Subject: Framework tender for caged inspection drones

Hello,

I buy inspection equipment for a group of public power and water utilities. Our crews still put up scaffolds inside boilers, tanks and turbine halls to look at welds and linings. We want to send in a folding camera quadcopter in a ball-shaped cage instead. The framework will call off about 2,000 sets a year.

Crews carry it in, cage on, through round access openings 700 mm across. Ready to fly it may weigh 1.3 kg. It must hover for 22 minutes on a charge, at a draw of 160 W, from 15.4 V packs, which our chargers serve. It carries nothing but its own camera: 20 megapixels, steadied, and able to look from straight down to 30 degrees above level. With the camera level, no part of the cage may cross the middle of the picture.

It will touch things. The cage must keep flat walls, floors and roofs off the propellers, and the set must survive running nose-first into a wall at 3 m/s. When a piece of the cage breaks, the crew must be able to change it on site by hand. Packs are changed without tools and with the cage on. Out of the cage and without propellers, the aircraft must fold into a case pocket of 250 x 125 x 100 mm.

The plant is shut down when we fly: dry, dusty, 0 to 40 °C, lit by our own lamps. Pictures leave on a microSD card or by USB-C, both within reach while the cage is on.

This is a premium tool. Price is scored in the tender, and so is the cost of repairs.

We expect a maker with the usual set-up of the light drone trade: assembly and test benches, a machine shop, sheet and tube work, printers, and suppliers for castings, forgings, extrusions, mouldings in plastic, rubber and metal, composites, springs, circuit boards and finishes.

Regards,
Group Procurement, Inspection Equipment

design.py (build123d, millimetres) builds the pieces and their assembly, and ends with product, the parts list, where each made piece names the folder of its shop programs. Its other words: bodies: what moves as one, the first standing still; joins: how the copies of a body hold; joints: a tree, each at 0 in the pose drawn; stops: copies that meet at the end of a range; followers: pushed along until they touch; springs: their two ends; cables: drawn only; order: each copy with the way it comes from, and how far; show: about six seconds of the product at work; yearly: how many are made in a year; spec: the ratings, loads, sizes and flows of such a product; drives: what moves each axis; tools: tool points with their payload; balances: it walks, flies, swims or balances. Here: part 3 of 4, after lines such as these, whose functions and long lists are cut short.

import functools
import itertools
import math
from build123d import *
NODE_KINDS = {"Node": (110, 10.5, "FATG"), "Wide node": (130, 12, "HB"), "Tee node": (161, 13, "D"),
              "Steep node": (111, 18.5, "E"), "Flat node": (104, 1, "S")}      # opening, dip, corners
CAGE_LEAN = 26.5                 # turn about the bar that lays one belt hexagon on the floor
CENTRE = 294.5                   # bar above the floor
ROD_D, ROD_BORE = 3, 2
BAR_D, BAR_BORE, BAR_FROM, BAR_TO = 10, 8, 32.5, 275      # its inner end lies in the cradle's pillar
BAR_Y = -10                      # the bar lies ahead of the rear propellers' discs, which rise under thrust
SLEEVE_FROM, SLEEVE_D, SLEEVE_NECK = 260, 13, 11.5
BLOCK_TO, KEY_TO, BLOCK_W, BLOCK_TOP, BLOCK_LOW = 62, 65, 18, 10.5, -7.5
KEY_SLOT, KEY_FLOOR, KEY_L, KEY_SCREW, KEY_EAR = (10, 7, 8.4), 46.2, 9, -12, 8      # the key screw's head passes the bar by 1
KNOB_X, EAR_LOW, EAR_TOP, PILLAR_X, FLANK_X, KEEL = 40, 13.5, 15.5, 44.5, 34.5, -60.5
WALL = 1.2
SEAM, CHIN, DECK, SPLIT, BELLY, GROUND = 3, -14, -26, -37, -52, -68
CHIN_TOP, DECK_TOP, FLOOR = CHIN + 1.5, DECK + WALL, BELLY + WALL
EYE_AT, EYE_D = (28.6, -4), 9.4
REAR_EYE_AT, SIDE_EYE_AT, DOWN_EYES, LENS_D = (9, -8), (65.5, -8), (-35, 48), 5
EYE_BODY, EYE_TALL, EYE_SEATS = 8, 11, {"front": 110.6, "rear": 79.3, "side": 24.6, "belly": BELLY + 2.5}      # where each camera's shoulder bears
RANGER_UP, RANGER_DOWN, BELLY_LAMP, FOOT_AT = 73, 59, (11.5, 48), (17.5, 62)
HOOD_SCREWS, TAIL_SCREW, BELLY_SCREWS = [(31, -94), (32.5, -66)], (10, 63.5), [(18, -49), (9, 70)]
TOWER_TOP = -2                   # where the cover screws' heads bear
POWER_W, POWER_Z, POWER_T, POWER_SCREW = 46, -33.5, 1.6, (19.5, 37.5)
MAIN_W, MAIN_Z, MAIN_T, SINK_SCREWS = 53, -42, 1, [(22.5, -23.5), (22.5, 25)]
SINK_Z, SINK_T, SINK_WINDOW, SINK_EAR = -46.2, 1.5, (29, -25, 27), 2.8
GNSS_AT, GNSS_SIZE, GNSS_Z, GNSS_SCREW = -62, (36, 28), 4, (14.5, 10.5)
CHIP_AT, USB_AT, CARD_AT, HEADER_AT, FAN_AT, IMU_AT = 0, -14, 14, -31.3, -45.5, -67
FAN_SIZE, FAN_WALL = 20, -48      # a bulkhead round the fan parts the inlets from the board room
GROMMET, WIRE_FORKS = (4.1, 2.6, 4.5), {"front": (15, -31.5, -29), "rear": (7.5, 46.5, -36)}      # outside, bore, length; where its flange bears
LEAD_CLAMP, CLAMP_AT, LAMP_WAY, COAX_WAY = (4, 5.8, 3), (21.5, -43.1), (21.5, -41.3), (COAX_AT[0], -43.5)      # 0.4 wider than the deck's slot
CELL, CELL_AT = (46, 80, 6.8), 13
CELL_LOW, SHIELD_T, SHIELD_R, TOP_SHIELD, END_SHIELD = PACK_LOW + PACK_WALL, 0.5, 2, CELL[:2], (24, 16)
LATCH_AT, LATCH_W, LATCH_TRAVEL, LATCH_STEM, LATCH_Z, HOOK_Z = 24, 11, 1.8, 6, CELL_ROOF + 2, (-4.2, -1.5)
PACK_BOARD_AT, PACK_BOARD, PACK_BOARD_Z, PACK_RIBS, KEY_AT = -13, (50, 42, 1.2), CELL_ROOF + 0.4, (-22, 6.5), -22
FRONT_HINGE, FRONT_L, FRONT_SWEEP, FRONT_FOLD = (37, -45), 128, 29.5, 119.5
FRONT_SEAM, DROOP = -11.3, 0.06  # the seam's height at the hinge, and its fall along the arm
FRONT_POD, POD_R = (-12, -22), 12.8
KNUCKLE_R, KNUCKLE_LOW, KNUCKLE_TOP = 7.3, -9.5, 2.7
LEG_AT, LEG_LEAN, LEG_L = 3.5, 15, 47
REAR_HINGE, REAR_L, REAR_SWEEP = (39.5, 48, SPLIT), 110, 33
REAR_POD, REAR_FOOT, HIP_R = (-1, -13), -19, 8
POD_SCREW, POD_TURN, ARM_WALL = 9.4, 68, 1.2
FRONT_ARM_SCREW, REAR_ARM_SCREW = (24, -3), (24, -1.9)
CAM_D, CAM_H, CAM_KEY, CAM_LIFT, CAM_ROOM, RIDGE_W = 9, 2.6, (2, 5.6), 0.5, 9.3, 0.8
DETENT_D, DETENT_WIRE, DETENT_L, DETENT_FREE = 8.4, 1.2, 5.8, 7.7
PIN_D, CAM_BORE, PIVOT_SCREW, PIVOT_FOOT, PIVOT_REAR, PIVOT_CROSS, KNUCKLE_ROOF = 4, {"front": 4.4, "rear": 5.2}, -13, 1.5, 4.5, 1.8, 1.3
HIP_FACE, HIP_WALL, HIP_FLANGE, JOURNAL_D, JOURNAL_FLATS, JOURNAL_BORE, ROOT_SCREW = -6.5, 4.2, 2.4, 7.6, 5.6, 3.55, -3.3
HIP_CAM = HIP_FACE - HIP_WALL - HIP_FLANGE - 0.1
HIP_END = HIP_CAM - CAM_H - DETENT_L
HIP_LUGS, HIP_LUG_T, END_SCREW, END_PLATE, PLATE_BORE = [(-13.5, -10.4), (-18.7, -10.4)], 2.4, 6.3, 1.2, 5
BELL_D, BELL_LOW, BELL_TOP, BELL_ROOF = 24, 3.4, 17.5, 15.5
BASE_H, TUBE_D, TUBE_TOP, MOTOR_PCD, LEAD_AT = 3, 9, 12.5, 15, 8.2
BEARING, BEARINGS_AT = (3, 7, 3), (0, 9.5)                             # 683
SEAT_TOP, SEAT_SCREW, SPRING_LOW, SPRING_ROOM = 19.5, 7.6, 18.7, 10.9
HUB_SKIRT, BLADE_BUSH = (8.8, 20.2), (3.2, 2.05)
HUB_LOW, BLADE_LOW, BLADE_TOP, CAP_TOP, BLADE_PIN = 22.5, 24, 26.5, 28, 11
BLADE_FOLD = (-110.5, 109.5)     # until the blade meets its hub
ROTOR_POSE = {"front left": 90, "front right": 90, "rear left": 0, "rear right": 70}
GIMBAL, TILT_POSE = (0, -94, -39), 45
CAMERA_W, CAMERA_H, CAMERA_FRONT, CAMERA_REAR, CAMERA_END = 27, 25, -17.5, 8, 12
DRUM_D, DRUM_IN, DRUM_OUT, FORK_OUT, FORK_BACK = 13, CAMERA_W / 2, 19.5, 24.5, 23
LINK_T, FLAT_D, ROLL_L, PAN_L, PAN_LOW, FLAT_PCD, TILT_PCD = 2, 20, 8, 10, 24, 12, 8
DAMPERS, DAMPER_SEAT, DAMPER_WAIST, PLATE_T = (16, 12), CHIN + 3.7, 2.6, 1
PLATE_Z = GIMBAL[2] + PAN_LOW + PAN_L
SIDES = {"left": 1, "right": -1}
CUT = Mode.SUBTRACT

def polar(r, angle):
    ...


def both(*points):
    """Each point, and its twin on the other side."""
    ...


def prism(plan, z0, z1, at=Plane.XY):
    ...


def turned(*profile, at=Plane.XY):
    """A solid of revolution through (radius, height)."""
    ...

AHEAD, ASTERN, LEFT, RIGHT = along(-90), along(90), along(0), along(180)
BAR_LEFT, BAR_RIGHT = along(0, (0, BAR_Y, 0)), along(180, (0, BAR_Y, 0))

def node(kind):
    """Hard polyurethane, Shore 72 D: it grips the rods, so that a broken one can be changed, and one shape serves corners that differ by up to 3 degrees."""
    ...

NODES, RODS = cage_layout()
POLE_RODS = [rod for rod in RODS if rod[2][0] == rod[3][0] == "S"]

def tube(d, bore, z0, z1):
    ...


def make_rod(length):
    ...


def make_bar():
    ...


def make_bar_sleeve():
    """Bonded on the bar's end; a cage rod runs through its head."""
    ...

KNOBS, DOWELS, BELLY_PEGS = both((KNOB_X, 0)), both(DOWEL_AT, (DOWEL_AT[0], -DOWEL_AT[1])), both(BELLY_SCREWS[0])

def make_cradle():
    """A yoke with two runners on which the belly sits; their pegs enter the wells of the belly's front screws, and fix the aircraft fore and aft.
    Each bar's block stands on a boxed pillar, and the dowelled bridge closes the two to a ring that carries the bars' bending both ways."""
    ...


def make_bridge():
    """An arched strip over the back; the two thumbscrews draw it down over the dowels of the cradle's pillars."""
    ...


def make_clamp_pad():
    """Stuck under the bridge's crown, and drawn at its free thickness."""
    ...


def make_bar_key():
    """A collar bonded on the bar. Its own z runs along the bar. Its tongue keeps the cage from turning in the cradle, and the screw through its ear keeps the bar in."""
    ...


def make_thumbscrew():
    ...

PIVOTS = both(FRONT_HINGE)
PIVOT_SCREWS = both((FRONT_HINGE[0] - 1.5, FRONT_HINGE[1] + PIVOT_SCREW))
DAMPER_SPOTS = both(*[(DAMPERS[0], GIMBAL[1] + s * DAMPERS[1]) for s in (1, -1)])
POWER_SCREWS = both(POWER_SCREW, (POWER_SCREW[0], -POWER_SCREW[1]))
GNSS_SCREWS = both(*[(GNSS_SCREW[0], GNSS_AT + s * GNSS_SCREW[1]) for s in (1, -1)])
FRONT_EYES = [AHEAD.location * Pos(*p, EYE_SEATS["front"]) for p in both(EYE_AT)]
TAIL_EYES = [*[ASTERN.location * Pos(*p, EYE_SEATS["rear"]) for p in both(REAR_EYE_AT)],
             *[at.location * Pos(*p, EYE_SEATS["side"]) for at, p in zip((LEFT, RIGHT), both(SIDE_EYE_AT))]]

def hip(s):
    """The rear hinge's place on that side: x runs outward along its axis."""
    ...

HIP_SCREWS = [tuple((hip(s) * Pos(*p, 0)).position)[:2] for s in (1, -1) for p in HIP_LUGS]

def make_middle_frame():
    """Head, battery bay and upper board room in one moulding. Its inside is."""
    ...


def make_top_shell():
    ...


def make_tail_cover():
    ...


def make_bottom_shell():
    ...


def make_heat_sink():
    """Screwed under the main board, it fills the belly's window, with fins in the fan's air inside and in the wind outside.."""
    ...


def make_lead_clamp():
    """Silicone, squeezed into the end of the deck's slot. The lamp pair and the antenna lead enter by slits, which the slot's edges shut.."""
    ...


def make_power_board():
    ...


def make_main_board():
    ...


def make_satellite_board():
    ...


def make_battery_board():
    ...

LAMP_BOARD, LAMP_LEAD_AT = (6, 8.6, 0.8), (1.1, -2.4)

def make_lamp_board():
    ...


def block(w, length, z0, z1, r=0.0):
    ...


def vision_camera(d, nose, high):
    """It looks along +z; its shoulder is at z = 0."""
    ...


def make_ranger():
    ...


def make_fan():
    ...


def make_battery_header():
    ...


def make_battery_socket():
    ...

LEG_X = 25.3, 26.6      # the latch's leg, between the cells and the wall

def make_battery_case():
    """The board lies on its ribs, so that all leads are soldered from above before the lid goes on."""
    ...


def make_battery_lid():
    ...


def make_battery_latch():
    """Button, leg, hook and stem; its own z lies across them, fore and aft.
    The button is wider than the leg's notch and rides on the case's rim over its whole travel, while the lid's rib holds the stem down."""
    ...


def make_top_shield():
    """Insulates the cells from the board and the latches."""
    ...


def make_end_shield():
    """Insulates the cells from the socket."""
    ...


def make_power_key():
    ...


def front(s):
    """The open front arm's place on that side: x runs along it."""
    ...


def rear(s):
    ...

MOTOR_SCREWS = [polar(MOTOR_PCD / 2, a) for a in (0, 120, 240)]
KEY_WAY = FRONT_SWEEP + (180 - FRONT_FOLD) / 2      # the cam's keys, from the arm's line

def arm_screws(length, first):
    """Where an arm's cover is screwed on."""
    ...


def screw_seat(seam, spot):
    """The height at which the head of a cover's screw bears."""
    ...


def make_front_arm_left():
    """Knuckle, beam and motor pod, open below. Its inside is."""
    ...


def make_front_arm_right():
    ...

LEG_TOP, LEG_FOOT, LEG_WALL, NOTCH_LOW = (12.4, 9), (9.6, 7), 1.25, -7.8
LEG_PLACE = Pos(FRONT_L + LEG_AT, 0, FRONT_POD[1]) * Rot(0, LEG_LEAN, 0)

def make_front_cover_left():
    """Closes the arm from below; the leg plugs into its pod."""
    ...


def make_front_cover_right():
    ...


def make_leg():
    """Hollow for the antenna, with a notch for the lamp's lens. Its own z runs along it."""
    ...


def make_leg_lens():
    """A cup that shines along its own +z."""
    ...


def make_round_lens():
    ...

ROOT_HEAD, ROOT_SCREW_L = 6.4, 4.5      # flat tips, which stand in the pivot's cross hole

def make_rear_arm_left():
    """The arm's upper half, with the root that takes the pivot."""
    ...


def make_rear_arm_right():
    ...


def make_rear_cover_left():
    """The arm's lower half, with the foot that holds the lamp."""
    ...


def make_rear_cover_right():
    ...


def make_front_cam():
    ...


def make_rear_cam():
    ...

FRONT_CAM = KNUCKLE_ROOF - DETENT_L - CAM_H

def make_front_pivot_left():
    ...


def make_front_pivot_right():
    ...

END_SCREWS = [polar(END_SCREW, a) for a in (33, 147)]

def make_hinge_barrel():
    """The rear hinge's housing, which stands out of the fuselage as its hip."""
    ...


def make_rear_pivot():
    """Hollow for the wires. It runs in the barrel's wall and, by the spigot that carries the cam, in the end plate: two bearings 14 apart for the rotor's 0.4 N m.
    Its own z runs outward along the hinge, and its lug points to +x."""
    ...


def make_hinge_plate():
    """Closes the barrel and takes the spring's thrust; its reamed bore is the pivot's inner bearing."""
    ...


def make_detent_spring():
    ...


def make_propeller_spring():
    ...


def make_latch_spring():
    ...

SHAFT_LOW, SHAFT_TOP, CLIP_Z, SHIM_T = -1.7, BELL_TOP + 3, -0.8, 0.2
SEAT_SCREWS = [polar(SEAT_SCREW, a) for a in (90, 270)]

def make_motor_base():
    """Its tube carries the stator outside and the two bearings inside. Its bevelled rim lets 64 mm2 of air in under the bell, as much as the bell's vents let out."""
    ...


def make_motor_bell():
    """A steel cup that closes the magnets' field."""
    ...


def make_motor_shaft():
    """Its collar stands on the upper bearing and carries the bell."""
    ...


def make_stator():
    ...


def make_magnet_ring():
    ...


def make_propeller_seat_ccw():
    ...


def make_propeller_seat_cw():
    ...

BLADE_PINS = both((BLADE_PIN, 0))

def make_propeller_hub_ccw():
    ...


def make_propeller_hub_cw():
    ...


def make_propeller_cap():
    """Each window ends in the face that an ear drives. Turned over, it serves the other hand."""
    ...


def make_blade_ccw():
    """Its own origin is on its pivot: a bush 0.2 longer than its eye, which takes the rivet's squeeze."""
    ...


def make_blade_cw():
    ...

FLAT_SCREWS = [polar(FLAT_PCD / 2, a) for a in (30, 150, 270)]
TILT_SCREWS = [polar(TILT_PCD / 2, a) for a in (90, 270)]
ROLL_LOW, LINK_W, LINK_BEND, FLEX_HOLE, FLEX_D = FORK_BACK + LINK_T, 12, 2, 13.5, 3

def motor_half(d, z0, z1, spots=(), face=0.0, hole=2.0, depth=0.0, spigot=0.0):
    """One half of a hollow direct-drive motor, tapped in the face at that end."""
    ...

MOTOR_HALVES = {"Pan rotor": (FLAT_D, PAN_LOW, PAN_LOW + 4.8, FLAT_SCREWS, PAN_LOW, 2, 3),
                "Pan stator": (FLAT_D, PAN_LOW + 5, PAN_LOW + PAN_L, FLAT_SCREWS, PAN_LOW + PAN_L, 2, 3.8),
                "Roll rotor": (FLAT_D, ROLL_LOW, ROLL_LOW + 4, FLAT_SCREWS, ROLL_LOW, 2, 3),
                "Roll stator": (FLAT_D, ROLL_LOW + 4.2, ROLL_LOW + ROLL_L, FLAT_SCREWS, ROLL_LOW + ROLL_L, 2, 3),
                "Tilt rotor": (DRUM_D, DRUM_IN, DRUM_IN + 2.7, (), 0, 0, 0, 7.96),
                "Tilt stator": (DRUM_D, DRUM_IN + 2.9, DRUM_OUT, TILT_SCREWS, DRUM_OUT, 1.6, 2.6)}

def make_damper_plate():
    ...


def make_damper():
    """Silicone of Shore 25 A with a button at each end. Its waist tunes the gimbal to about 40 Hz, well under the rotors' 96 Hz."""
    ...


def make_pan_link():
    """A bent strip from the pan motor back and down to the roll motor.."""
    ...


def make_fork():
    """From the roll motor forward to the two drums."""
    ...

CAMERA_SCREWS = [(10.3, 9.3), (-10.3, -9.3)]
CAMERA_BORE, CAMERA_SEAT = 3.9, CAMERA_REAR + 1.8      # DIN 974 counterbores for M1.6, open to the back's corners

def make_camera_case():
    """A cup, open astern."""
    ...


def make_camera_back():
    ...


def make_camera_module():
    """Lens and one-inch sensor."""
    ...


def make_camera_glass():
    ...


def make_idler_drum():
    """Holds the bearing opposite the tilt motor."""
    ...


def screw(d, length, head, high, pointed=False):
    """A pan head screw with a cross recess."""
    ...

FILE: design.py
def make_countersunk_screw():
    with BuildPart() as part:
        add(turned((0, -4), (0.8, -4), (1, -3.8), (1, -1.24), (2.24, 0), (0, 0)))
        add(prism([polar(0.75, 60 * k) for k in range(6)], -0.8, 0), mode=CUT)
    return part.part


def make_key_screw():
    """A thumbscrew, so that a hand frees each half of the cage."""
    with BuildPart() as part:
        add(turned((0, -8), (1.15, -8), (1.5, -7.65), (1.5, 0), (5.5, 0), (6, 0.5), (6, 5.5), (5.5, 6), (0, 6)))
    return part.part


def make_rivet():
    grip = CAP_TOP - HUB_LOW
    with BuildPart() as part:
        add(turned((0, -grip - 1.2), (1, -grip - 0.9), (1.75, -grip), (1, -grip), (1, 0), (1.75, 0), (1, 0.9), (0, 1.2)))
    return part.part


def clip(bore, outside):
    """A retaining washer, open toward +y."""
    with BuildPart() as part:
        add(tube(outside, bore, 0, 0.6))
        add(prism([(0.4 * bore, 0), (0.37 * outside, 0.54 * outside), (-0.37 * outside, 0.54 * outside), (-0.4 * bore, 0)], 0, 0.6), mode=CUT)
    return part.part


def make_grommet():
    """A sleeve with one flange, which bears at z = 0."""
    outside, bore, length = GROMMET
    with BuildPart() as part:
        add(turned((bore / 2, -length), (outside / 2 - 0.3, -length), (outside / 2, 0.6 - length), (outside / 2, 0), (2.6, 0), (2.6, 0.5), (bore / 2, 0.5)))
    return part.part


# ---------------------------------------------------------------- places

AIR = Pos(0, 0, CENTRE)
OVER = Rot(180, 0, 0)
TURNS = (1, -1)
ROTORS = [f"{end} {side}" for end in ("front", "rear") for side in SIDES]
HANDS = (-1, 1, 1, -1)      # seen from above, anticlockwise is 1
FRONTS, REARS, HIPS = ([AIR * f(s) for s in TURNS] for f in (front, rear, hip))
PODS = [a * Pos(FRONT_L, 0, FRONT_POD[0]) for a in FRONTS] + [a * Pos(REAR_L, 0, REAR_POD[0]) for a in REARS]
SPINS = [Pos(p.position) * Rot(0, 0, ROTOR_POSE[name]) for p, name in zip(PODS, ROTORS)]
BLADE_PLACES = {hand: [(k, p * Rot(0, 0, a) * Pos(BLADE_PIN, 0, 0)) for k, p in enumerate(SPINS) if HANDS[k] == hand for a in (0, 180)] for hand in TURNS}
LEGS = [a * LEG_PLACE for a in FRONTS]
LEG_LENSES = [p * Pos(3.8, 0, -3.25) * LEFT.location for p in LEGS]
ROUND_LENSES = [a * Pos(REAR_L, 0, REAR_FOOT + ARM_WALL) * OVER for a in REARS] + [AIR * Pos(*p, FLOOR) * OVER for p in both(BELLY_LAMP)]
LAMPS = [p * Pos(0, 0, -LAMP_BOARD[2]) for p in LEG_LENSES] + [p * Pos(0, 0, -2 - LAMP_BOARD[2]) * Rot(0, 0, 90) for p in ROUND_LENSES]
HIP_AXES = [p * LEFT.location for p in HIPS]
FRONT_CAMS = [a * Pos(0, 0, FRONT_CAM) * Rot(0, 0, s * KEY_WAY) for a, s in zip(FRONTS, TURNS)]
PIVOT_CLIPS = [a * Pos(0, 0, KNUCKLE_TOP) * Rot(0, 0, 90) for a in FRONTS]
REAR_CAMS = [p * Pos(0, 0, HIP_CAM) * OVER * Rot(0, 0, 90) for p in HIP_AXES]
SMALL_EYES = [AIR * p for p in TAIL_EYES] + [AIR * Pos(0, y, EYE_SEATS["belly"]) * OVER for y in DOWN_EYES]
SPINS_OF = {hand: [p for p, h in zip(SPINS, HANDS) if h == hand] for hand in TURNS}
KEY_SCREWS = [AIR * at.location * Pos(0, KEY_SCREW, KEY_TO) for at in (BAR_LEFT, BAR_RIGHT)]
PAN = AIR * Pos(*GIMBAL)
ROLL, TILT, CAMERA = PAN * ASTERN.location, PAN * LEFT.location, PAN * Rot(TILT_POSE, 0, 0)
IDLER = PAN * RIGHT.location
IDLER_BEARING = IDLER * Pos(0, 0, DRUM_OUT - 3.4)
SLEEVES = [Pos(s * SLEEVE_FROM, BAR_Y, CENTRE) * Rot(CAGE_LEAN, 0, 0) * Rot(0, 0, 90 - 90 * s) for s in TURNS]
FORK_GROMMETS = [AIR * Pos(x, y + math.copysign(0.1, -y), z) * (ASTERN if y < 0 else AHEAD).location for x, y, z in both(*WIRE_FORKS.values())]
BUSHES = [PAN * Pos(0, 0, PAN_LOW + PAN_L), PAN * Pos(0, 0, PAN_LOW - LINK_T), *[ROLL * Pos(0, z, ROLL_LOW + ROLL_L) for z in (FLEX_HOLE, 0)],
          ROLL * Pos(0, 0, FORK_BACK)]
LEAD_CLAMPS = [AIR * Pos(s * CLAMP_AT[0], CLAMP_AT[1], DECK + WALL / 2) * Rot(0, 90 - 90 * s, 0) for s in TURNS]
CHIP_H, PAD_T = 1.4, 1.5      # the heat sink squeezes the pad to 1.3


def cover_screws(arm, s, length, first, seam):
    return [arm * Pos(x, s * y, screw_seat(seam, (x, y))) * OVER for x, y in arm_screws(length, first)]


def from_below(spots, z):
    return [AIR * Pos(*p, z) * OVER for p in spots]

SHORT_SCREWS = {**{ROTORS[k]: cover_screws(FRONTS[k], s, FRONT_L, FRONT_ARM_SCREW, FRONT_SEAM) for k, s in enumerate(TURNS)},
                **{ROTORS[k + 2]: cover_screws(REARS[k], s, REAR_L, REAR_ARM_SCREW, 0) for k, s in enumerate(TURNS)},
                **{f"plate {side}": [HIP_AXES[k] * Pos(*p, HIP_END - END_PLATE) * OVER for p in END_SCREWS] for k, side in enumerate(SIDES)},
                "satellite": from_below(GNSS_SCREWS, GNSS_Z)}
ROOT_SCREWS = {side: [HIPS[k] * Pos(ROOT_SCREW, 0, 0) * turn * Pos(0, 0, ROOT_HEAD) for turn in (Location(), OVER)] for k, side in enumerate(SIDES)}
SHELL_SCREWS = {"top": from_below(both(*HOOD_SCREWS), TOWER_TOP), "tail": from_below(both(TAIL_SCREW), TOWER_TOP), "power": from_below(POWER_SCREWS, POWER_Z),
                "hips": from_below(HIP_SCREWS, SPLIT - HIP_LUG_T / 2), "bottom": from_below(both(*BELLY_SCREWS), SPLIT - 1.5)}
MOTOR_SCREW_PLACES = {**{name: [p * Pos(*q, -1.5) * OVER for q in MOTOR_SCREWS] for name, p in zip(ROTORS, PODS)},
                      **{f"seat {name}": [p * Pos(*q, SEAT_TOP) for q in SEAT_SCREWS] for name, p in zip(ROTORS, SPINS)},
                      "pan": [PAN * Pos(*p, PAN_LOW + PAN_L + PLATE_T) for p in FLAT_SCREWS]}
LINK_SCREWS = {"pan": [PAN * Pos(*p, PAN_LOW - LINK_T) * OVER for p in FLAT_SCREWS], "link": [ROLL * Pos(*p, ROLL_LOW + ROLL_L + LINK_T) for p in FLAT_SCREWS],
               "fork": [ROLL * Pos(*p, FORK_BACK) * OVER for p in FLAT_SCREWS]}
FINE_SCREWS = {"tilt": [TILT * Pos(*p, DRUM_OUT + 2) for p in TILT_SCREWS], "camera": [CAMERA * ASTERN.location * Pos(-x, z, CAMERA_SEAT) for x, z in CAMERA_SCREWS]}


def each(groups):
    return [place for group in groups.values() for place in group]


def rods_of(k):
    length = ROD_LENGTHS[k]
    return [place * make_rod(length) for cut, place, *_ in RODS if cut == length]


def nodes_of(kind):
    piece = node(kind)
    return [place * piece for name, place in NODES.values() if name == kind]


def at_each(places, piece):
    return [place * piece for place in places]


ROD_LENGTHS, ROD_LETTERS = sorted({rod[0] for rod in RODS}), "ABCDEFGHIJ"

if __name__ == "__main__":
    inner_ring, outer_ring = tube(4.3, BEARING[0], 0, BEARING[2]), tube(BEARING[1], 4.6, 0, BEARING[2])
    assembly = Compound(children=[
        AIR * make_middle_frame(),  # Middle frame-1
        AIR * make_top_shell(),  # Top shell-1
        AIR * make_tail_cover(),  # Tail cover-1
        AIR * make_bottom_shell(),  # Bottom shell-1
        AIR * make_heat_sink(),  # Heat sink-1
        AIR * Pos(0, 0, POWER_Z) * make_power_board(),  # Power board-1
        AIR * Pos(0, HEADER_AT, 0) * make_battery_header(),  # Battery header-1
        AIR * Pos(0, 0, MAIN_Z) * make_main_board(),  # Main board-1
        AIR * Pos(0, CHIP_AT, MAIN_Z) * block(15, 15, -CHIP_H, 0),  # Processor-1
        AIR * Pos(0, CHIP_AT, 0) * block(15, 15, MAIN_Z - CHIP_H - PAD_T, MAIN_Z - CHIP_H),  # Thermal pad-1
        AIR * Pos(0, FAN_AT, FLOOR + FAN_SIZE / 2) * ASTERN.location * make_fan(),  # Fan-1
        AIR * Pos(0, GNSS_AT, GNSS_Z) * make_satellite_board(),  # Satellite board-1
        AIR * Pos(0, GNSS_AT, GNSS_Z + 1) * block(18, 18, 0, 4, 2),  # Patch antenna-1
        AIR * Pos(0, IMU_AT, CHIN_TOP) * block(20, 14, 0, 2),  # Damping pad-1
        AIR * Pos(0, IMU_AT, CHIN_TOP) * block(20, 14, 2, 9, 1.5),  # Inertial module-1
        *at_each([AIR * p for p in FRONT_EYES], vision_camera(EYE_D, 2.1, EYE_TALL)),  # Front vision camera
        *at_each(SMALL_EYES, vision_camera(LENS_D, 2.6, EYE_BODY)),  # Vision camera
        *at_each([AIR * Pos(0, RANGER_UP, 7.8), AIR * Pos(0, RANGER_DOWN, FLOOR) * OVER], make_ranger()),  # Infrared ranger
        *at_each(LAMPS, make_lamp_board()),  # Lamp board
        *at_each(LEG_LENSES, make_leg_lens()),  # Leg lens
        *at_each(ROUND_LENSES, make_round_lens()),  # Round lens
        AIR * make_battery_case(),  # Battery case-1
        AIR * make_battery_lid(),  # Battery lid-1
        *at_each([AIR * Pos(0, CELL_AT, CELL_LOW + k * CELL[2]) for k in range(4)], block(*CELL[:2], 0, CELL[2], 1.5)),  # Cell
        AIR * Pos(0, CELL_AT, CELL_LOW + 4 * CELL[2]) * make_top_shield(),  # Top shield-1
        AIR * Pos(0, CELL_AT - CELL[1] / 2, CELL_LOW + END_SHIELD[1] / 2) * AHEAD.location * make_end_shield(),  # End shield-1
        AIR * Pos(0, PACK_BOARD_AT, PACK_BOARD_Z) * make_battery_board(),  # Battery board-1
        AIR * Pos(0, HEADER_AT, 0) * make_battery_socket(),  # Battery socket-1
        AIR * Pos(0, KEY_AT, 0) * make_power_key(),  # Power key-1
        *at_each([AIR * Pos(0, LATCH_AT, 0) * at.location for at in (AHEAD, ASTERN)], make_battery_latch()),  # Battery latch
        AIR * Pos(-LATCH_STEM, LATCH_AT, LATCH_Z) * LEFT.location * make_latch_spring(),  # Latch spring-1
        FRONTS[0] * make_front_arm_left(),  # Front arm left-1
        FRONTS[1] * make_front_arm_right(),  # Front arm right-1
        FRONTS[0] * make_front_cover_left(),  # Front cover left-1
        FRONTS[1] * make_front_cover_right(),  # Front cover right-1
        *at_each(LEGS, make_leg()),  # Leg
        *at_each([p * Pos(0, LEG_FOOT[1] / 2 - LEG_WALL - 0.4, 3 - LEG_L) * Rot(-1.2, 0, 0) for p in LEGS], block(4, 0.8, 0, 28)),  # Antenna
        REARS[0] * make_rear_arm_left(),  # Rear arm left-1
        REARS[1] * make_rear_arm_right(),  # Rear arm right-1
        REARS[0] * make_rear_cover_left(),  # Rear cover left-1
        REARS[1] * make_rear_cover_right(),  # Rear cover right-1
        AIR * Pos(*PIVOTS[0], 0) * make_front_pivot_left(),  # Front pivot left-1
        AIR * Pos(*PIVOTS[1], 0) * make_front_pivot_right(),  # Front pivot right-1
        *at_each(PIVOT_CLIPS, clip(3.2, 7)),  # Pivot clip
        *at_each(FRONT_CAMS, make_front_cam()),  # Front cam
        *at_each(HIPS, make_hinge_barrel()),  # Hinge barrel
        *at_each([p * Rot(0, 0, 90 - 90 * s) for p, s in zip(HIP_AXES, TURNS)], make_rear_pivot()),  # Rear pivot
        *at_each(REAR_CAMS, make_rear_cam()),  # Rear cam
        *at_each([p * Pos(0, 0, HIP_END - END_PLATE) for p in HIP_AXES], make_hinge_plate()),  # Hinge plate
        *at_each([p * Pos(0, 0, CAM_H) for p in FRONT_CAMS + REAR_CAMS], make_detent_spring()),  # Detent spring
        *at_each(PODS, make_motor_base()),  # Motor base
        *at_each(PODS, make_stator()),  # Stator
        *at_each([p * Pos(0, 0, z) for p in PODS for z in BEARINGS_AT] + [IDLER_BEARING], outer_ring),  # Bearing outer ring
        *at_each([p * Pos(0, 0, z) for p in PODS for z in BEARINGS_AT] + [IDLER_BEARING], inner_ring),  # Bearing inner ring
        *at_each(SPINS, make_motor_bell()),  # Motor bell
        *at_each(SPINS, make_magnet_ring()),  # Magnet ring
        *at_each(SPINS, make_motor_shaft()),  # Motor shaft
        *at_each(SPINS, tube(4.2, 3.05, -SHIM_T, 0)),  # Shim
        *at_each([p * Pos(0, 0, CLIP_Z) for p in SPINS], clip(2.3, 6)),  # Clip
        *at_each(SPINS_OF[1], make_propeller_seat_ccw()),  # Propeller seat CCW
        *at_each(SPINS_OF[-1], make_propeller_seat_cw()),  # Propeller seat CW
        *at_each([p * Pos(0, 0, SPRING_LOW) for p in SPINS], make_propeller_spring()),  # Propeller spring
        *at_each(SPINS_OF[1], make_propeller_hub_ccw()),  # Propeller hub CCW
        *at_each(SPINS_OF[-1], make_propeller_hub_cw()),  # Propeller hub CW
        *at_each([p * Pos(*q, 0) for p in SPINS for q in BLADE_PINS], tube(*BLADE_BUSH, BLADE_LOW, BLADE_TOP)),  # Blade bush
        *at_each([p * Pos(0, 0, (BLADE_TOP + CAP_TOP) / 2) * Rot(90 + 90 * hand, 0, 0) for p, hand in zip(SPINS, HANDS)], make_propeller_cap()),  # Propeller cap
        *at_each([p * Pos(*q, CAP_TOP) for p in SPINS for q in BLADE_PINS], make_rivet()),  # Blade rivet
        *at_each([p for _, p in BLADE_PLACES[1]], make_blade_ccw()),  # Blade CCW
        *at_each([p for _, p in BLADE_PLACES[-1]], make_blade_cw()),  # Blade CW
        *at_each([AIR * Pos(*p, DAMPER_SEAT) for p in DAMPER_SPOTS], make_damper()),  # Damper
        AIR * Pos(*GIMBAL[:2], PLATE_Z) * make_damper_plate(),  # Damper plate-1
        PAN * motor_half(*MOTOR_HALVES["Pan stator"]),  # Pan stator-1
        PAN * motor_half(*MOTOR_HALVES["Pan rotor"]),  # Pan rotor-1
        PAN * make_pan_link(),  # Pan link-1
        ROLL * motor_half(*MOTOR_HALVES["Roll stator"]),  # Roll stator-1
        ROLL * motor_half(*MOTOR_HALVES["Roll rotor"]),  # Roll rotor-1
        PAN * make_fork(),  # Fork-1
        TILT * motor_half(*MOTOR_HALVES["Tilt stator"]),  # Tilt stator-1
        TILT * motor_half(*MOTOR_HALVES["Tilt rotor"]),  # Tilt rotor-1
        IDLER * make_idler_drum(),  # Idler drum-1
        IDLER * Pos(0, 0, FORK_OUT - 8.2) * turned((0, 0), (1.2, 0), (1.5, 0.3), (1.5, 7.7), (1.2, 8), (0, 8)),  # Idler pin-1
        CAMERA * make_camera_case(),  # Camera case-1
        CAMERA * make_camera_back(),  # Camera back-1
        CAMERA * make_camera_module(),  # Camera module-1
        CAMERA * ASTERN.location * block(8, 8, CAMERA_REAR + 1, CAMERA_REAR + 2.2, 0.5),  # Camera gyro-1
        CAMERA * make_camera_glass(),  # Camera glass-1
        *at_each([p * Pos(-LEAD_AT, 0, BASE_H) for p in PODS] + FORK_GROMMETS, make_grommet()),  # Grommet
        *at_each(HIP_AXES, tube(JOURNAL_BORE + 0.15, 3.2, HIP_END - END_PLATE - 0.5, 0)),  # Hinge sleeve
        *at_each(BUSHES, tube(FLEX_D + 0.1, 2.2, 0, LINK_T)),  # Cable bush
        TILT * tube(FLEX_D + 0.1, 2.2, DRUM_OUT, FORK_OUT),  # Long bush-1
        *at_each(LEAD_CLAMPS, make_lead_clamp()),  # Lead clamp
        *at_each(each(SHORT_SCREWS), screw(1.7, 5, 3.2, 1.4, True)),  # Short screw
        *at_each(each(ROOT_SCREWS), screw(1.7, ROOT_SCREW_L, 3.2, 1.4)),  # Root screw
        *at_each(each(SHELL_SCREWS), screw(1.7, 6.5, 3.2, 1.4, True)),  # Shell screw
        *at_each(from_below(both(*SINK_SCREWS), SINK_Z), screw(1.7, 9.5, 3.2, 1.4, True)),  # Long screw
        *at_each(from_below(PIVOT_SCREWS, CHIN - PIVOT_FOOT), screw(2.2, 6.5, 4.2, 1.8, True)),  # Pivot screw
        *at_each(each(MOTOR_SCREW_PLACES), screw(2, 4, 4, 1.6)),  # Motor screw
        *at_each(each(LINK_SCREWS), make_countersunk_screw()),  # Link screw
        *at_each(each(FINE_SCREWS), screw(1.6, 4, 3.2, 1.3)),  # Fine screw
        AIR * make_cradle(),  # Cradle-1
        *at_each([AIR * Pos(*p, EAR_LOW) for p in KNOBS] + [p * Pos(0, 0, BLOCK_TO - KEY_TO) for p in KEY_SCREWS], tube(4, 3, -4, 0)),  # Insert
        *at_each(KEY_SCREWS, make_key_screw()),  # Key screw
        AIR * make_bridge(),  # Bridge-1
        AIR * make_clamp_pad(),  # Clamp pad-1
        *at_each([AIR * Pos(*p, EAR_TOP) for p in KNOBS], make_thumbscrew()),  # Thumbscrew
        *at_each([AIR * at.location for at in (BAR_LEFT, BAR_RIGHT)], make_bar()),  # Bar
        *at_each([AIR * at.location for at in (BAR_LEFT, BAR_RIGHT)], make_bar_key()),  # Bar key
        *at_each(SLEEVES, make_bar_sleeve()),  # Bar sleeve
        *nodes_of("Node"),  # Node
        *nodes_of("Wide node"),  # Wide node
        *nodes_of("Tee node"),  # Tee node
        *nodes_of("Steep node"),  # Steep node
        *nodes_of("Flat node"),  # Flat node
        *rods_of(0),  # Rod A
        *rods_of(1),  # Rod B
        *rods_of(2),  # Rod C
        *rods_of(3),  # Rod D
        *rods_of(4),  # Rod E
        *rods_of(5),  # Rod F
        *rods_of(6),  # Rod G
        *rods_of(7),  # Rod H
        *rods_of(8),  # Rod I
        *rods_of(9),  # Rod J
    ])


# ---------------------------------------------------------------- product

def copies(piece, *numbers):
    return [f"{piece}-{k}" for k in numbers or (1,)]


def one_each(k, *pieces):
    return [f"{piece}-{k}" for piece in pieces]


def named(piece, groups):
    """The copies' names for each group of places."""
    count = itertools.count(1)
    return {key: [f"{piece}-{next(count)}" for _ in places] for key, places in groups.items()}


def spot(place, x=0.0, y=0.0, z=0.0):
    return [round(v, 3) for v in (place * Pos(x, y, z)).position]


def way(place, x=0.0, y=0.0, z=1.0):
    return [round(v, 5) for v in (place * Pos(x, y, z)).position - place.position]


def made(material, finish, **more):
    return {"material": material, "finish": finish, **more}


def unit(name, finish, grams, **more):
    return {"bought": name, "finish": finish, "grams": grams, **more}


def gimbal_motor(half, name, grams):
    _, z0, z1, spots, face, d, depth = MOTOR_HALVES[half][:7]
    end = face + (depth if face == z0 else -depth)
    return unit(name, "aluminium", grams, threads=[{"male": False, "d": d, "pitch": 0.4 if d == 2 else 0.35, "from": [*p, face], "to": [*p, end]} for p in spots])


def tapped(spots, z0, z1):
    return [{"male": False, "d": 2, "pitch": 0.4, "from": [*p, z0], "to": [*p, z1]} for p in spots]


def put(names, start=(0, 0, 1), travel=40, **more):
    return {"put": [names] if isinstance(names, str) else names, "from": list(start), "travel": travel, **more}


def rod_side(rod):
    """The belt's eight rods stay with the left half."""
    return 1 if rod[1].position.X > -1 else -1


def group(name, first, *steps):
    return {"group": name, "steps": [{"put": [first]}, *steps]}


UP, DOWN, FORE, AFT = (0, 0, 1), (0, 0, -1), (0, -1, 0), (0, 1, 0)
SHORT, ROOT, SHELL, MOTOR, LINK, FINE = (named(*pair) for pair in (("Short screw", SHORT_SCREWS), ("Root screw", ROOT_SCREWS), ("Shell screw", SHELL_SCREWS),
                                                                   ("Motor screw", MOTOR_SCREW_PLACES), ("Link screw", LINK_SCREWS), ("Fine screw", FINE_SCREWS)))
NODE_NAMES = {key: f"{kind}-{k}" for kind in NODE_KINDS for k, key in enumerate((key for key, (name, _) in NODES.items() if name == kind), 1)}
ROD_NAMES = [f"Rod {ROD_LETTERS[ROD_LENGTHS.index(rod[0])]}-{sum(r[0] == rod[0] for r in RODS[:k + 1])}" for k, rod in enumerate(RODS)]
POLE_NAMES = [ROD_NAMES[RODS.index(rod)] for rod in sorted(POLE_RODS, key=lambda rod: -rod[1].position.X)]
BLADES_OF = {k: [(f"Blade {name}-{n}", p) for name, hand in (("CCW", 1), ("CW", -1)) for n, (j, p) in enumerate(BLADE_PLACES[hand], 1) if j == k] for k in range(4)}
SEATS, HUBS = ([f"Propeller {part} {'CCW' if hand > 0 else 'CW'}-{HANDS[:k + 1].count(hand)}" for k, hand in enumerate(HANDS)] for part in ("seat", "hub"))
GREY, DARK, BLACK, ALLOY = "#64666c plastic", "#505157 plastic", "#1c1c20 plastic", "#9b9b9e paint"

MADE = {"Middle frame": made("PC-ABS", GREY), "Top shell": made("PC-ABS", GREY), "Tail cover": made("PC-ABS", GREY), "Bottom shell": made("PC-ABS", GREY),
        "Heat sink": made("aluminium A380", "#6d6d70 paint"),
        **{name: made("FR4", "#15171a plastic") for name in ("Power board", "Main board", "Satellite board", "Battery board", "Lamp board")},
        "Leg lens": made("PC", "#2a1216 plastic"), "Round lens": made("PC", "clear"),
        "Battery case": made("PC-ABS V0", GREY), "Battery lid": made("PC-ABS V0", GREY), "Battery latch": made("acetal (POM)", DARK), "Power key": made("silicone", DARK),
        "Top shield": made("PET", BLACK), "End shield": made("PET", BLACK),
        **{f"{end} {part} {side}": made("PA6-GF30", GREY) for end in ("Front", "Rear") for part in ("arm", "cover") for side in SIDES},
        "Leg": made("PA6-GF30", GREY), "Hinge barrel": made("PA6-GF30", GREY), "Hinge plate": made("stainless steel 304", "stainless steel"),
        **{name: made("stainless steel 420", "stainless steel") for name in ("Front pivot left", "Front pivot right", "Rear pivot")},
        "Front cam": made("sintered steel", "steel"), "Rear cam": made("sintered steel", "steel"),
        **{name: made("stainless steel 304", "stainless steel") for name in ("Propeller spring", "Latch spring")}, "Detent spring": made("spring steel", "steel"),
        "Motor base": made("aluminium 6061-T6", "aluminium", threads=tapped(MOTOR_SCREWS, 0, BASE_H)),
        "Motor bell": made("free-cutting steel 11SMnPb30", "nickel", threads=tapped(SEAT_SCREWS, BELL_TOP, BELL_ROOF)), "Motor shaft": made("stainless steel 303", "stainless steel"),
        **{name: made("PA6-GF30", BLACK) for name in ("Propeller seat CCW", "Propeller seat CW", "Propeller hub CCW", "Propeller hub CW", "Propeller cap", "Cradle", "Bar key", "Bar sleeve")},
        "Blade CCW": made("PA6-GF30", "#3c3b3e plastic"), "Blade CW": made("PA6-GF30", "#3c3b3e plastic"),
        "Damper": made("silicone", BLACK), "Lead clamp": made("silicone", BLACK), "Damper plate": made("aluminium 5052-H32", "aluminium"),
        "Pan link": made("aluminium 5052-H32", "#55575c paint"), "Fork": made("aluminium A380", ALLOY), "Camera case": made("aluminium A380", ALLOY), "Camera back": made("aluminium A380", ALLOY),
        "Idler drum": made("aluminium 6061-T6", "aluminium"), "Thumbscrew": made("aluminium 6061-T6", "#d2202f anodised"), "Bridge": made("aluminium 6061-T6", "#26262a anodised"),
        **{kind: made("TPU", BLACK) for kind in NODE_KINDS}}
PAN_MOTOR, ROLL_MOTOR, TILT_MOTOR = (f"hollow brushless gimbal motor {size} with magnetic angle sensor on I2C and end stops, 12 V 3 W" for size in ("20 x 10", "20 x 8", "13 x 6"))
MOTOR_KIT = "frameless brushless motor 2008, 12 coils and 14 magnets, 800 rpm/V, 15.4 V 140 W"
BOUGHT = {"Insert": {"bought": "INSERT M3x4"}, "Key screw": unit("thumbscrew M3 x 8 with nylon head 12 x 6 and thread-locking patch", "#d2202f plastic", 1.4, material="steel",
                                                                           threads=[{"male": True, "d": 3, "pitch": 0.5, "from": [0, 0, 0], "to": [0, 0, -8]}]), "Blade bush": unit("brass spacer bush 2 x 3.2 x 2.5", "brass", 0.1),
          "Battery header": unit("blade battery header, 6 poles, 40 A on two pairs", BLACK, 2), "Battery socket": unit("blade battery socket, 6 poles, 40 A on two pairs", BLACK, 3),
          "Camera gyro": unit("six-axis gyro and accelerometer module 8 x 8, I2C, 3.3 V", BLACK, 0.2),
          "Processor": unit("vision processor, BGA 15 x 15, 5 W", BLACK, 1), "Thermal pad": unit("thermal pad 15 x 15 x 1.5, 5 W/mK", "#8fa6c0 plastic", 0.9, material="silicone"),
          "Fan": unit("fan 20 x 20 x 6, 5 V 0.4 W", BLACK, 3), "Patch antenna": unit("ceramic GNSS patch antenna 18 x 18 x 4", "#d8c8a0 plastic", 6),
          "Damping pad": unit("self-adhesive foam pad 20 x 14 x 2", BLACK, 0.1, material="foam"), "Inertial module": unit("inertial module with barometer, 3.3 V", "aluminium", 7),
          "Front vision camera": unit("vision camera module, 9.4 mm barrel, 3.3 V", BLACK, 1.2), "Vision camera": unit("vision camera module, 5 mm barrel, 3.3 V", BLACK, 0.8),
          "Infrared ranger": unit("infrared time-of-flight sensor module, 3.3 V", BLACK, 0.5), "Antenna": unit("strip antenna 2.4 and 5.8 GHz", "#1f5c34 plastic", 0.4),
          "Cell": unit("lithium polymer pouch cell 3.85 V 3850 mAh", "aluminium", 62),
          "Stator": unit(MOTOR_KIT, "copper", 15), "Magnet ring": unit(MOTOR_KIT, "nickel", 4.5),
          "Bearing outer ring": {"bought": "BEARING 683"}, "Bearing inner ring": {"bought": "BEARING 683"},
          "Shim": unit("shim washer 3 x 4.2 x 0.2", "steel", 0.01), "Clip": {"bought": "DIN6799 2.3"}, "Pivot clip": {"bought": "DIN6799 3.2"}, "Blade rivet": {"bought": "RIVET 2x5.5"}, "Idler pin": {"bought": "ISO2338 3x8"},
          **{half: gimbal_motor(half, name, grams) for name, axis, grams in ((PAN_MOTOR, "Pan", 6), (ROLL_MOTOR, "Roll", 5), (TILT_MOTOR, "Tilt", 1.8)) for half in (f"{axis} stator", f"{axis} rotor")},
          "Camera module": unit("camera module, 1 inch sensor 20 MP with lens, 3.3 V", BLACK, 19), "Camera glass": unit("coated cover glass 23 x 20 x 0.8", "#120d0c plastic", 0.9, material="glass"),
          "Short screw": {"bought": "TAPPING 1.7x5"}, "Shell screw": {"bought": "TAPPING 1.7x6.5"}, "Long screw": {"bought": "TAPPING 1.7x9.5"}, "Pivot screw": {"bought": "TAPPING 2.2x6.5"},
          "Root screw": unit(f"thread-forming screw for plastics 1.7 x {ROOT_SCREW_L}, flat tip", "zinc steel", 0.13, material="steel",
                             threads=[{"male": True, "d": 1.7, "pitch": -0.64, "from": [0, 0, 0], "to": [0, 0, -ROOT_SCREW_L]}]),
          "Motor screw": {"bought": "ISO7045 M2x4"}, "Link screw": {"bought": "ISO10642 M2x4"}, "Fine screw": {"bought": "ISO7045 M1.6x4"},      # all three with a thread-locking patch
          "Grommet": unit("silicone sleeve grommet for a 4 mm hole", BLACK, 0.05, material="silicone"), "Cable bush": unit("silicone cable bush for a 3 mm hole", BLACK, 0.01, material="silicone"),
          "Long bush": unit("silicone cable bush for a 3 mm hole, 5 long", BLACK, 0.02, material="silicone"),
          "Hinge sleeve": unit("silicone-coated glass sleeving, 3.2 bore", BLACK, 0.1, material="silicone"),
          "Clamp pad": unit("self-adhesive microcellular foam pad 24 x 12 x 3, 0.2 MPa at a third", BLACK, 0.3, material="foam"),
          "Bar": unit(f"carbon fibre tube {BAR_D} x {BAR_BORE}, {BAR_TO - BAR_FROM} long", "#17171a plastic", 10.6, material="carbon fibre"),
          **{f"Rod {letter}": unit(f"pultruded carbon fibre tube {ROD_D} x {ROD_BORE}, {length} long", "#26262b plastic", round(length * 0.0061, 2), material="carbon fibre")
             for letter, length in zip(ROD_LETTERS, ROD_LENGTHS)}}

BODIES = {"fuselage": ["Middle frame-1"],
          "cradle": ["Cradle-1", *copies("Insert", 1, 2, 3, 4)],
          "bridge": one_each(1, "Bridge", "Clamp pad"),
          **{f"cage {side}": [*one_each(k, "Bar", "Bar key", "Bar sleeve"), *[name for key, name in NODE_NAMES.items() if key[1][0] * s > 0],
                              *[name for name, rod in zip(ROD_NAMES, RODS) if rod_side(rod) == s]] for k, (side, s) in enumerate(SIDES.items(), 1)},
          "battery": [*one_each(1, "Battery case", "Battery lid", "Battery board", "Battery socket", "Power key", "Latch spring", "Top shield", "End shield"), *copies("Cell", 1, 2, 3, 4)],
          "pan link": [*one_each(1, "Pan rotor", "Pan link", "Roll stator"), *LINK["pan"], *LINK["link"], *copies("Cable bush", 2, 3, 4)],
          "fork": [*one_each(1, "Roll rotor", "Fork", "Tilt stator", "Idler pin", "Long bush"), "Bearing inner ring-9", *LINK["fork"], *FINE["tilt"], "Cable bush-5"],
          "camera": [*one_each(1, "Tilt rotor", "Idler drum", "Camera case", "Camera back", "Camera module", "Camera gyro", "Camera glass"), "Bearing outer ring-9", *FINE["camera"]]}
SOCKETS = [([NODE_NAMES[end], name], end[1][0] * rod_side(rod) > 0) for name, rod in zip(ROD_NAMES, RODS) for end in rod[2:]]
JOINS = [[*pair, "press"] for pair, same_half in SOCKETS if same_half]
JOINS += [["Battery header-1", "Power board-1", "solder"], ["Processor-1", "Main board-1", "solder"], ["Thermal pad-1", "Processor-1", "glue"], ["Patch antenna-1", "Satellite board-1", "solder"],
          ["Fan-1", "Bottom shell-1", "glue"], ["Damping pad-1", "Middle frame-1", "glue"], ["Inertial module-1", "Damping pad-1", "glue"],
          ["Infrared ranger-1", "Tail cover-1", "glue"], ["Infrared ranger-2", "Bottom shell-1", "glue"],
          *[[name, "Middle frame-1", "glue"] for name in copies("Front vision camera", 1, 2) + copies("Vision camera", 1, 2, 3, 4)],
          *[[name, "Bottom shell-1", "glue"] for name in copies("Vision camera", 5, 6) + copies("Round lens", 3, 4)],
          *[[f"Lamp board-{k + 2}", f"Round lens-{k}", "glue"] for k in (1, 2, 3, 4)],
          *[[name, other, "snap"] for name in copies("Damper", 1, 2, 3, 4) for other in ("Middle frame-1", "Damper plate-1")],
          *[[name, "Middle frame-1", "clamp"] for name in copies("Grommet", 5, 6, 7, 8)],      # the grommet gives, in a rigid fork 0.3 narrower
          ["Clamp pad-1", "Bridge-1", "glue"],
          *[[f"Cable bush-{k}", f"{piece}-1", "press"] for k, piece in enumerate(("Damper plate", *["Pan link"] * 3, "Fork"), 1)], ["Long bush-1", "Fork-1", "press"],
          *[[name, "Middle frame-1", "clamp"] for name in copies("Lead clamp", 1, 2)],      # the silicone gives, by 0.4 between the two edges of the deck's slot
          ["Battery lid-1", "Battery case-1", "weld"], ["Battery board-1", "Battery case-1", "glue"], ["Camera gyro-1", "Camera module-1", "glue"],
          ["Battery socket-1", "Battery case-1", "glue"], ["Cell-1", "Battery case-1", "glue"], ["Top shield-1", "Cell-4", "glue"], ["End shield-1", "Cell-1", "glue"],
          *[[f"Cell-{k + 1}", f"Cell-{k}", "glue"] for k in (1, 2, 3)],
          *[[name, "Camera case-1", "glue"] for name in one_each(1, "Tilt rotor", "Idler drum", "Camera module", "Camera glass")],
          ["Bearing outer ring-9", "Idler drum-1", "press"], ["Idler pin-1", "Fork-1", "press"], ["Bearing inner ring-9", "Idler pin-1", "press"]]
PULL, UNSCREW, LIFT, DROP = 300, 13 * 360, 20, 130
ASIDE = {f"front {side} rotor": 45 for side in SIDES}      # the blades are turned out of the bar keys' way
UNSCREWED = {f"thumbscrew {side}": UNSCREW for side in SIDES}
OPEN = {**UNSCREWED, "bridge": LIFT}      # all that a change of battery needs: the pack comes out through the top of the cage
KEYS_OUT = {f"key screw {side}": UNSCREW for side in SIDES}

UNDONE = {**OPEN, **ASIDE, **KEYS_OUT, **{f"cage {side}": PULL for side in SIDES}}
FREE = {**UNDONE, "release": DROP}        # a hand can also lift the aircraft out of its cradle and fold it within the shut cage
JOINTS = [{"name": "release", "type": "slide", "on": "fuselage", "moves": "cradle", "at": spot(AIR, z=SPLIT), "axis": DOWN, "range": [0, DROP], "comes_out": True,
           "holds_by": ["Clamp pad-1", "Battery lid-1"], "after": UNDONE},
          {"name": "bridge", "type": "slide", "on": "cradle", "moves": "bridge", "at": spot(AIR, z=EAR_LOW), "axis": UP, "range": [0, LIFT], "comes_out": True,
           "holds_by": ["Thumbscrew-1", "Bridge-1"], "after": UNSCREWED},
          *[{"name": f"cage {side}", "type": "slide", "on": "cradle", "moves": f"cage {side}", "at": spot(AIR, s * (BAR_FROM + BLOCK_TO) / 2, BAR_Y), "axis": [s, 0, 0], "range": [0, PULL],
             "comes_out": True, "holds_by": one_each(k, "Key screw", "Bar key"), "after": {**ASIDE, **KEYS_OUT}} for k, (side, s) in enumerate(SIDES.items(), 1)],
          {"name": "battery", "type": "slide", "on": "fuselage", "moves": "battery", "at": spot(AIR), "axis": UP, "range": [0, 30], "comes_out": True, "holds_by": ["Battery latch-1", "Middle frame-1"],
           "after": {**OPEN, **{f"latch {side}": LATCH_TRAVEL for side in SIDES}}},
          {"name": "pan", "type": "hinge", "on": "fuselage", "moves": "pan link", "at": spot(PAN, z=PAN_LOW), "axis": UP, "range": [-100, 100]},
          {"name": "roll", "type": "hinge", "on": "pan link", "moves": "fork", "at": spot(PAN, y=ROLL_LOW), "axis": AFT, "range": [-45, 45]},
          {"name": "tilt", "type": "hinge", "on": "fork", "moves": "camera", "at": spot(PAN), "axis": [-1, 0, 0], "range": [TILT_POSE - 135, TILT_POSE + 45]}]
STOPS, FOLLOWERS = [], []
SPRINGS = [{"copy": "Latch spring-1", "from": ["latch right", spot(AIR, -LATCH_STEM, LATCH_AT, LATCH_Z)], "to": ["latch left", spot(AIR, LATCH_STEM, LATCH_AT, LATCH_Z)]}]
DRIVES = [{"joint": axis.lower(), "by": [f"{axis} stator-1", f"{axis} rotor-1"], "rated": rated, "peak": 2.5 * rated, "speed": 120} for axis, rated in (("Pan", 0.012), ("Roll", 0.01), ("Tilt", 0.004))]
ARM_STEPS = []

for k, name in enumerate(ROTORS):
    n, rings = k + 1, (2 * k + 1, 2 * k + 2)
    end, side = name.split()
    arm, cover = f"{end.title()} arm {side}-1", f"{end.title()} cover {side}-1"
    BODIES[f"{name} arm"] = [arm, cover, *one_each(n, "Motor base", "Stator", "Grommet", "Lamp board"), *copies("Bearing outer ring", *rings), *MOTOR[name], *SHORT[name]]
    BODIES[f"{name} rotor"] = [*one_each(n, "Motor bell", "Magnet ring", "Motor shaft", "Shim", "Clip", "Propeller spring", "Propeller cap"), SEATS[k], HUBS[k],
                               *copies("Bearing inner ring", *rings), *copies("Blade rivet", *rings), *copies("Blade bush", *rings), *MOTOR[f"seat {name}"]]
    JOINTS.append({"name": f"{name} rotor", "type": "hinge", "on": f"{name} arm", "moves": f"{name} rotor", "at": spot(PODS[k], z=TUBE_TOP / 2), "axis": [0, 0, HANDS[k]]})
    DRIVES.append({"joint": f"{name} rotor", "by": one_each(n, "Stator", "Magnet ring"), "rated": 0.07, "peak": 0.11, "speed": 54000})
    JOINS += [[f"Stator-{n}", f"Motor base-{n}", "glue"], [f"Magnet ring-{n}", f"Motor bell-{n}", "glue"],
              [f"Motor shaft-{n}", f"Motor bell-{n}", "press"],      # 0.02 tight against its collar, with retaining compound
              [f"Clip-{n}", f"Motor shaft-{n}", "snap"], [f"Grommet-{n}", f"Motor base-{n}", "press"],
              [HUBS[k], SEATS[k], "snap"],      # a bayonet, which its spring holds in the ears' pockets
              *[[f"Bearing outer ring-{j}", f"Motor base-{n}", "press"] for j in rings],      # a light press against a shoulder, with retaining compound
              *[[f"Bearing inner ring-{j}", f"Motor shaft-{n}", "press"] for j in rings]]      # a push fit between the shaft's collar and its clip
    for j, (blade, place) in enumerate(BLADES_OF[k], 1):
        BODIES[f"{name} blade {j}"] = [blade]
        JOINTS.append({"name": f"{name} blade {j}", "type": "hinge", "on": f"{name} rotor", "moves": f"{name} blade {j}", "at": spot(place, z=(BLADE_LOW + BLADE_TOP) / 2), "axis": [0, 0, HANDS[k]],
                       "range": BLADE_FOLD})
    if end == "front":
        lamp = [group(f"{name} leg", f"Leg-{n}", put(f"Antenna-{n}", way(LEGS[k]), 50), group(f"{name} lamp", f"Leg lens-{n}", put(f"Lamp board-{n}", way(LEG_LENSES[k], z=-1), 10)),
                      put(f"@{name} lamp", way(LEGS[k]), 15)), put(f"@{name} leg", way(LEGS[k], z=-1), 10)]
    else:
        lamp = [put(f"Round lens-{n - 2}", UP, 25), put(f"Lamp board-{n}", UP, 25)]
    ARM_STEPS.append(group(f"{name} arm", arm,
                           group(f"{name} motor", f"Motor base-{n}", put(one_each(rings[1], "Bearing outer ring", "Bearing inner ring"), UP, 10), put(f"Grommet-{n}", UP, 10), put(f"Stator-{n}", UP, 15),
                                 # A tube through the empty lower seat backs the upper bearing while the shaft goes in; the lower bearing follows, under a sleeve that bears on both its rings.
                                 group(f"{name} bell", f"Motor bell-{n}", put(f"Motor shaft-{n}", DOWN, 20), put(f"Magnet ring-{n}", DOWN, 20)), put(f"@{name} bell", UP, 20),
                                 put(one_each(rings[0], "Bearing outer ring", "Bearing inner ring"), DOWN, 10),
                                 put(f"Shim-{n}", DOWN, 5), put(f"Clip-{n}", way(SPINS[k], 0, -1, 0), 16), put(SEATS[k], UP, 10), put(MOTOR[f"seat {name}"], UP, 15)),
                           put(f"@{name} motor", UP, 20), put(MOTOR[name], DOWN, 15), group(f"{name} cover", cover, *lamp), put(f"@{name} cover", DOWN, 15), put(SHORT[name], DOWN, 20)))

HINGE_STEPS, PROPELLER_STEPS = [], {"front": [], "rear": []}
for k, (side, s) in enumerate(SIDES.items()):
    n, out, inward = k + 1, way(HIP_AXES[k]), way(HIP_AXES[k], z=-1)
    rear_stowed = {f"rear {side} rotor": (s * REAR_SWEEP - ROTOR_POSE[f"rear {side}"]) * s % 180}      # its blades along the arm
    BODIES[f"front {side} arm"] += [*one_each(n, "Leg", "Leg lens", "Antenna", "Detent spring")]
    BODIES[f"rear {side} arm"] += [*one_each(n, "Round lens", "Rear pivot"), *ROOT[side], f"Hinge sleeve-{n}"]
    BODIES.update({f"front {side} cam": [f"Front cam-{n}"], f"rear {side} cam": [f"Rear cam-{n}"], f"latch {side}": [f"Battery latch-{n}"],
                   f"thumbscrew {side}": [f"Thumbscrew-{n}"], f"key screw {side}": [f"Key screw-{n}"]})
    JOINS += [[name, "Cradle-1", "press"] for name in copies("Insert", n, n + 2)]      # melted in by their knurls
    JOINS += [[f"Pivot clip-{n}", f"Front pivot {side}-1", "snap"], [f"Hinge sleeve-{n}", f"Rear pivot-{n}", "press"], [f"Rear pivot-{n}", f"Rear arm {side}-1", "press"],
              [f"Leg-{n}", f"Front cover {side}-1", "weld"], [f"Leg lens-{n}", f"Leg-{n}", "glue"], [f"Lamp board-{n}", f"Leg lens-{n}", "glue"],
              [f"Antenna-{n}", f"Leg-{n}", "glue"], [f"Round lens-{n}", f"Rear cover {side}-1", "glue"],
              [f"Bar key-{n}", f"Bar-{n}", "glue"], [f"Bar sleeve-{n}", f"Bar-{n}", "glue"], [POLE_NAMES[k], f"Bar sleeve-{n}", "glue"]]
    JOINTS += [{"name": f"front {side} fold", "type": "hinge", "on": "fuselage", "moves": f"front {side} arm", "at": spot(FRONTS[k], z=-4), "axis": [0, 0, s], "range": [0, FRONT_FOLD],
                "after": {**FREE, f"front {side} rotor": FRONT_SWEEP, f"front {side} blade 1": 85, f"front {side} blade 2": -85, **rear_stowed, f"rear {side} fold": 180}, "holds_by": [f"Front cam-{n}", f"Front pivot {side}-1"]},
               {"name": f"rear {side} fold", "type": "hinge", "on": "fuselage", "moves": f"rear {side} arm", "at": spot(HIP_AXES[k], z=HIP_FACE), "axis": way(HIP_AXES[k], z=-s), "range": [0, 180],
                "after": {**FREE, **rear_stowed}, "holds_by": [f"Rear cam-{n}", f"Rear pivot-{n}"]},
               {"name": f"front {side} cam", "type": "slide", "on": f"front {side} arm", "moves": f"front {side} cam", "at": spot(FRONT_CAMS[k]), "axis": UP, "range": [0, CAM_LIFT + 0.1]},
               {"name": f"rear {side} cam", "type": "slide", "on": "fuselage", "moves": f"rear {side} cam", "at": spot(REAR_CAMS[k]), "axis": inward, "range": [0, CAM_LIFT + 0.1]},
               {"name": f"latch {side}", "type": "slide", "on": "battery", "moves": f"latch {side}", "at": spot(AIR, s * LEG_X[0], LATCH_AT, LATCH_Z), "axis": [-s, 0, 0], "range": [0, LATCH_TRAVEL]},
               {"name": f"thumbscrew {side}", "type": "screw", "on": "cradle", "moves": f"thumbscrew {side}", "at": spot(AIR, s * KNOB_X, 0, EAR_LOW), "axis": UP, "pitch": 0.5,
                "range": [0, UNSCREW], "comes_out": True},
               {"name": f"key screw {side}", "type": "screw", "on": "cradle", "moves": f"key screw {side}", "at": spot(KEY_SCREWS[k], z=BLOCK_TO - KEY_TO), "axis": [s, 0, 0], "pitch": 0.5,
                "range": [0, UNSCREW], "comes_out": True}]
    FOLLOWERS += [{"joint": f"front {side} cam", "between": [f"Front cam-{n}", f"Front pivot {side}-1"], "toward": -1},
                  {"joint": f"rear {side} cam", "between": [f"Rear cam-{n}", f"Rear pivot-{n}"], "toward": -1}]
    SPRINGS += [{"copy": f"Detent spring-{n}", "from": [f"front {side} cam", spot(FRONT_CAMS[k], z=CAM_H)], "to": [f"front {side} arm", spot(FRONT_CAMS[k], z=CAM_H + DETENT_L)]},
                {"copy": f"Detent spring-{n + 2}", "from": [f"rear {side} cam", spot(REAR_CAMS[k], z=CAM_H)], "to": ["fuselage", spot(REAR_CAMS[k], z=CAM_H + DETENT_L)]}]
    STOPS += [{"joint": f"front {side} fold", "at": angle, "between": [f"Front arm {side}-1", "Middle frame-1"]} for angle in (0, FRONT_FOLD)]
    STOPS += [{"joint": f"rear {side} fold", "at": angle, "between": [f"Rear pivot-{n}", f"Hinge barrel-{n}"]} for angle in (0, 180)]
    STOPS += [{"joint": f"latch {side}", "at": LATCH_TRAVEL, "between": [f"Battery latch-{n}", "Battery case-1"]}]
    ARM_STEPS[k]["steps"] += [put(f"Detent spring-{n}", DOWN, 20), put(f"Front cam-{n}", DOWN, 20)]
    HINGE_STEPS += [ARM_STEPS[k], put(f"@front {side} arm", UP, 30), put(f"Front pivot {side}-1", DOWN, 30), put(f"Pivot screw-{n}", DOWN, 15), put(f"Pivot clip-{n}", way(FRONTS[k], 1, 0, 0), 9),
                    group(f"{side} hinge", f"Hinge barrel-{n}", put(f"Rear pivot-{n}", inward, 25), put(f"Rear cam-{n}", inward, 15), put(f"Detent spring-{n + 2}", inward, 15),
                          put(f"Hinge plate-{n}", inward, 10), put(SHORT[f"plate {side}"], inward, 10), put(f"Hinge sleeve-{n}", inward, 30)),
                    put(f"@{side} hinge", DOWN, 20), put(SHELL["hips"][2 * k:2 * k + 2], DOWN, 15), ARM_STEPS[k + 2], put(f"@rear {side} arm", out, 15),
                    *[put(name, way(place), 10) for name, place in zip(ROOT[side], ROOT_SCREWS[side])]]

for k, name in enumerate(ROTORS):
    n = k + 1
    PROPELLER_STEPS[name.split()[0]] += [
        put(f"Propeller spring-{n}", UP, 15, along=SEATS[k]),
        group(f"{name} propeller", HUBS[k], put(copies("Blade bush", 2 * k + 1, 2 * k + 2), UP, 10), put([blade for blade, _ in BLADES_OF[k]], UP, 10),
              put(f"Propeller cap-{n}", UP, 10), put(copies("Blade rivet", 2 * k + 1, 2 * k + 2), UP, 10)),
        put(f"@{name} propeller", UP, 12, turn={"at": spot(SPINS[k]), "axis": [0, 0, HANDS[k]], "angle": 90})]


def half_cage(k, s):
    """From the bar's sleeve inward, ring by ring: rods are pushed into the nodes that stand, and the next nodes are sprung on to their ends."""
    steps, placed = [put(POLE_NAMES[k], way(SLEEVES[k]), 80)], {POLE_NAMES[k]}
    for key in (key for corner in "SEDHBFTAG" for key in NODES if key[0] == corner and key[1][0] * s > 0):
        own = [(name, rod[1]) for name, rod in zip(ROD_NAMES, RODS) if key in rod[2:] and rod_side(rod) == s]
        centre = NODES[key][1].position
        pull = sum(((centre - place.position).normalized() for name, place in own if name in placed), Vector()).normalized()
        steps.append(put(NODE_NAMES[key], [round(v, 4) for v in pull], 20))
        steps += [put(name, way(place, z=math.copysign(1, (place.position - centre).dot(Vector(way(place))))), 6.4) for name, place in own if name not in placed]
        placed |= {name for name, _ in own}
    return group(f"half cage {k + 1}", f"Bar sleeve-{k + 1}", *steps, put(f"Bar-{k + 1}", [-s, 0, 0], 25), put(f"Bar key-{k + 1}", [-s, 0, 0], KEY_TO - BAR_FROM + 10))


LENS_WAY = way(CAMERA, 0, -1, 0)
BACK_WAY = way(CAMERA, 0, 1, 0)
ORDER = [{"put": ["Middle frame-1"]}, put(copies("Damper", 1, 2, 3, 4), UP, 25),
         *[put(f"Front vision camera-{k}", path=[[0, 4, 0], [0, 0, 15]]) for k in (1, 2)],
         *[put(f"Vision camera-{k + 1}", path=[way(SMALL_EYES[k], z=-3.5), [0, 0, 20]]) for k in range(4)],
         put("Damping pad-1", UP, 20), put("Inertial module-1", UP, 20), put("Damper plate-1", UP, 15), put("Cable bush-1", UP, 10),
         group("tail", "Tail cover-1", put("Infrared ranger-1", DOWN, 15)), put("@tail", UP, 15), put(SHELL["tail"], DOWN, 45),
         *HINGE_STEPS, put(copies("Grommet", 5, 6, 7, 8), DOWN, 15), put(copies("Lead clamp", 1, 2), UP, 10),
         group("power", "Power board-1", put("Battery header-1", UP, 10)), put("@power", DOWN, 25), put(SHELL["power"], DOWN, 20),
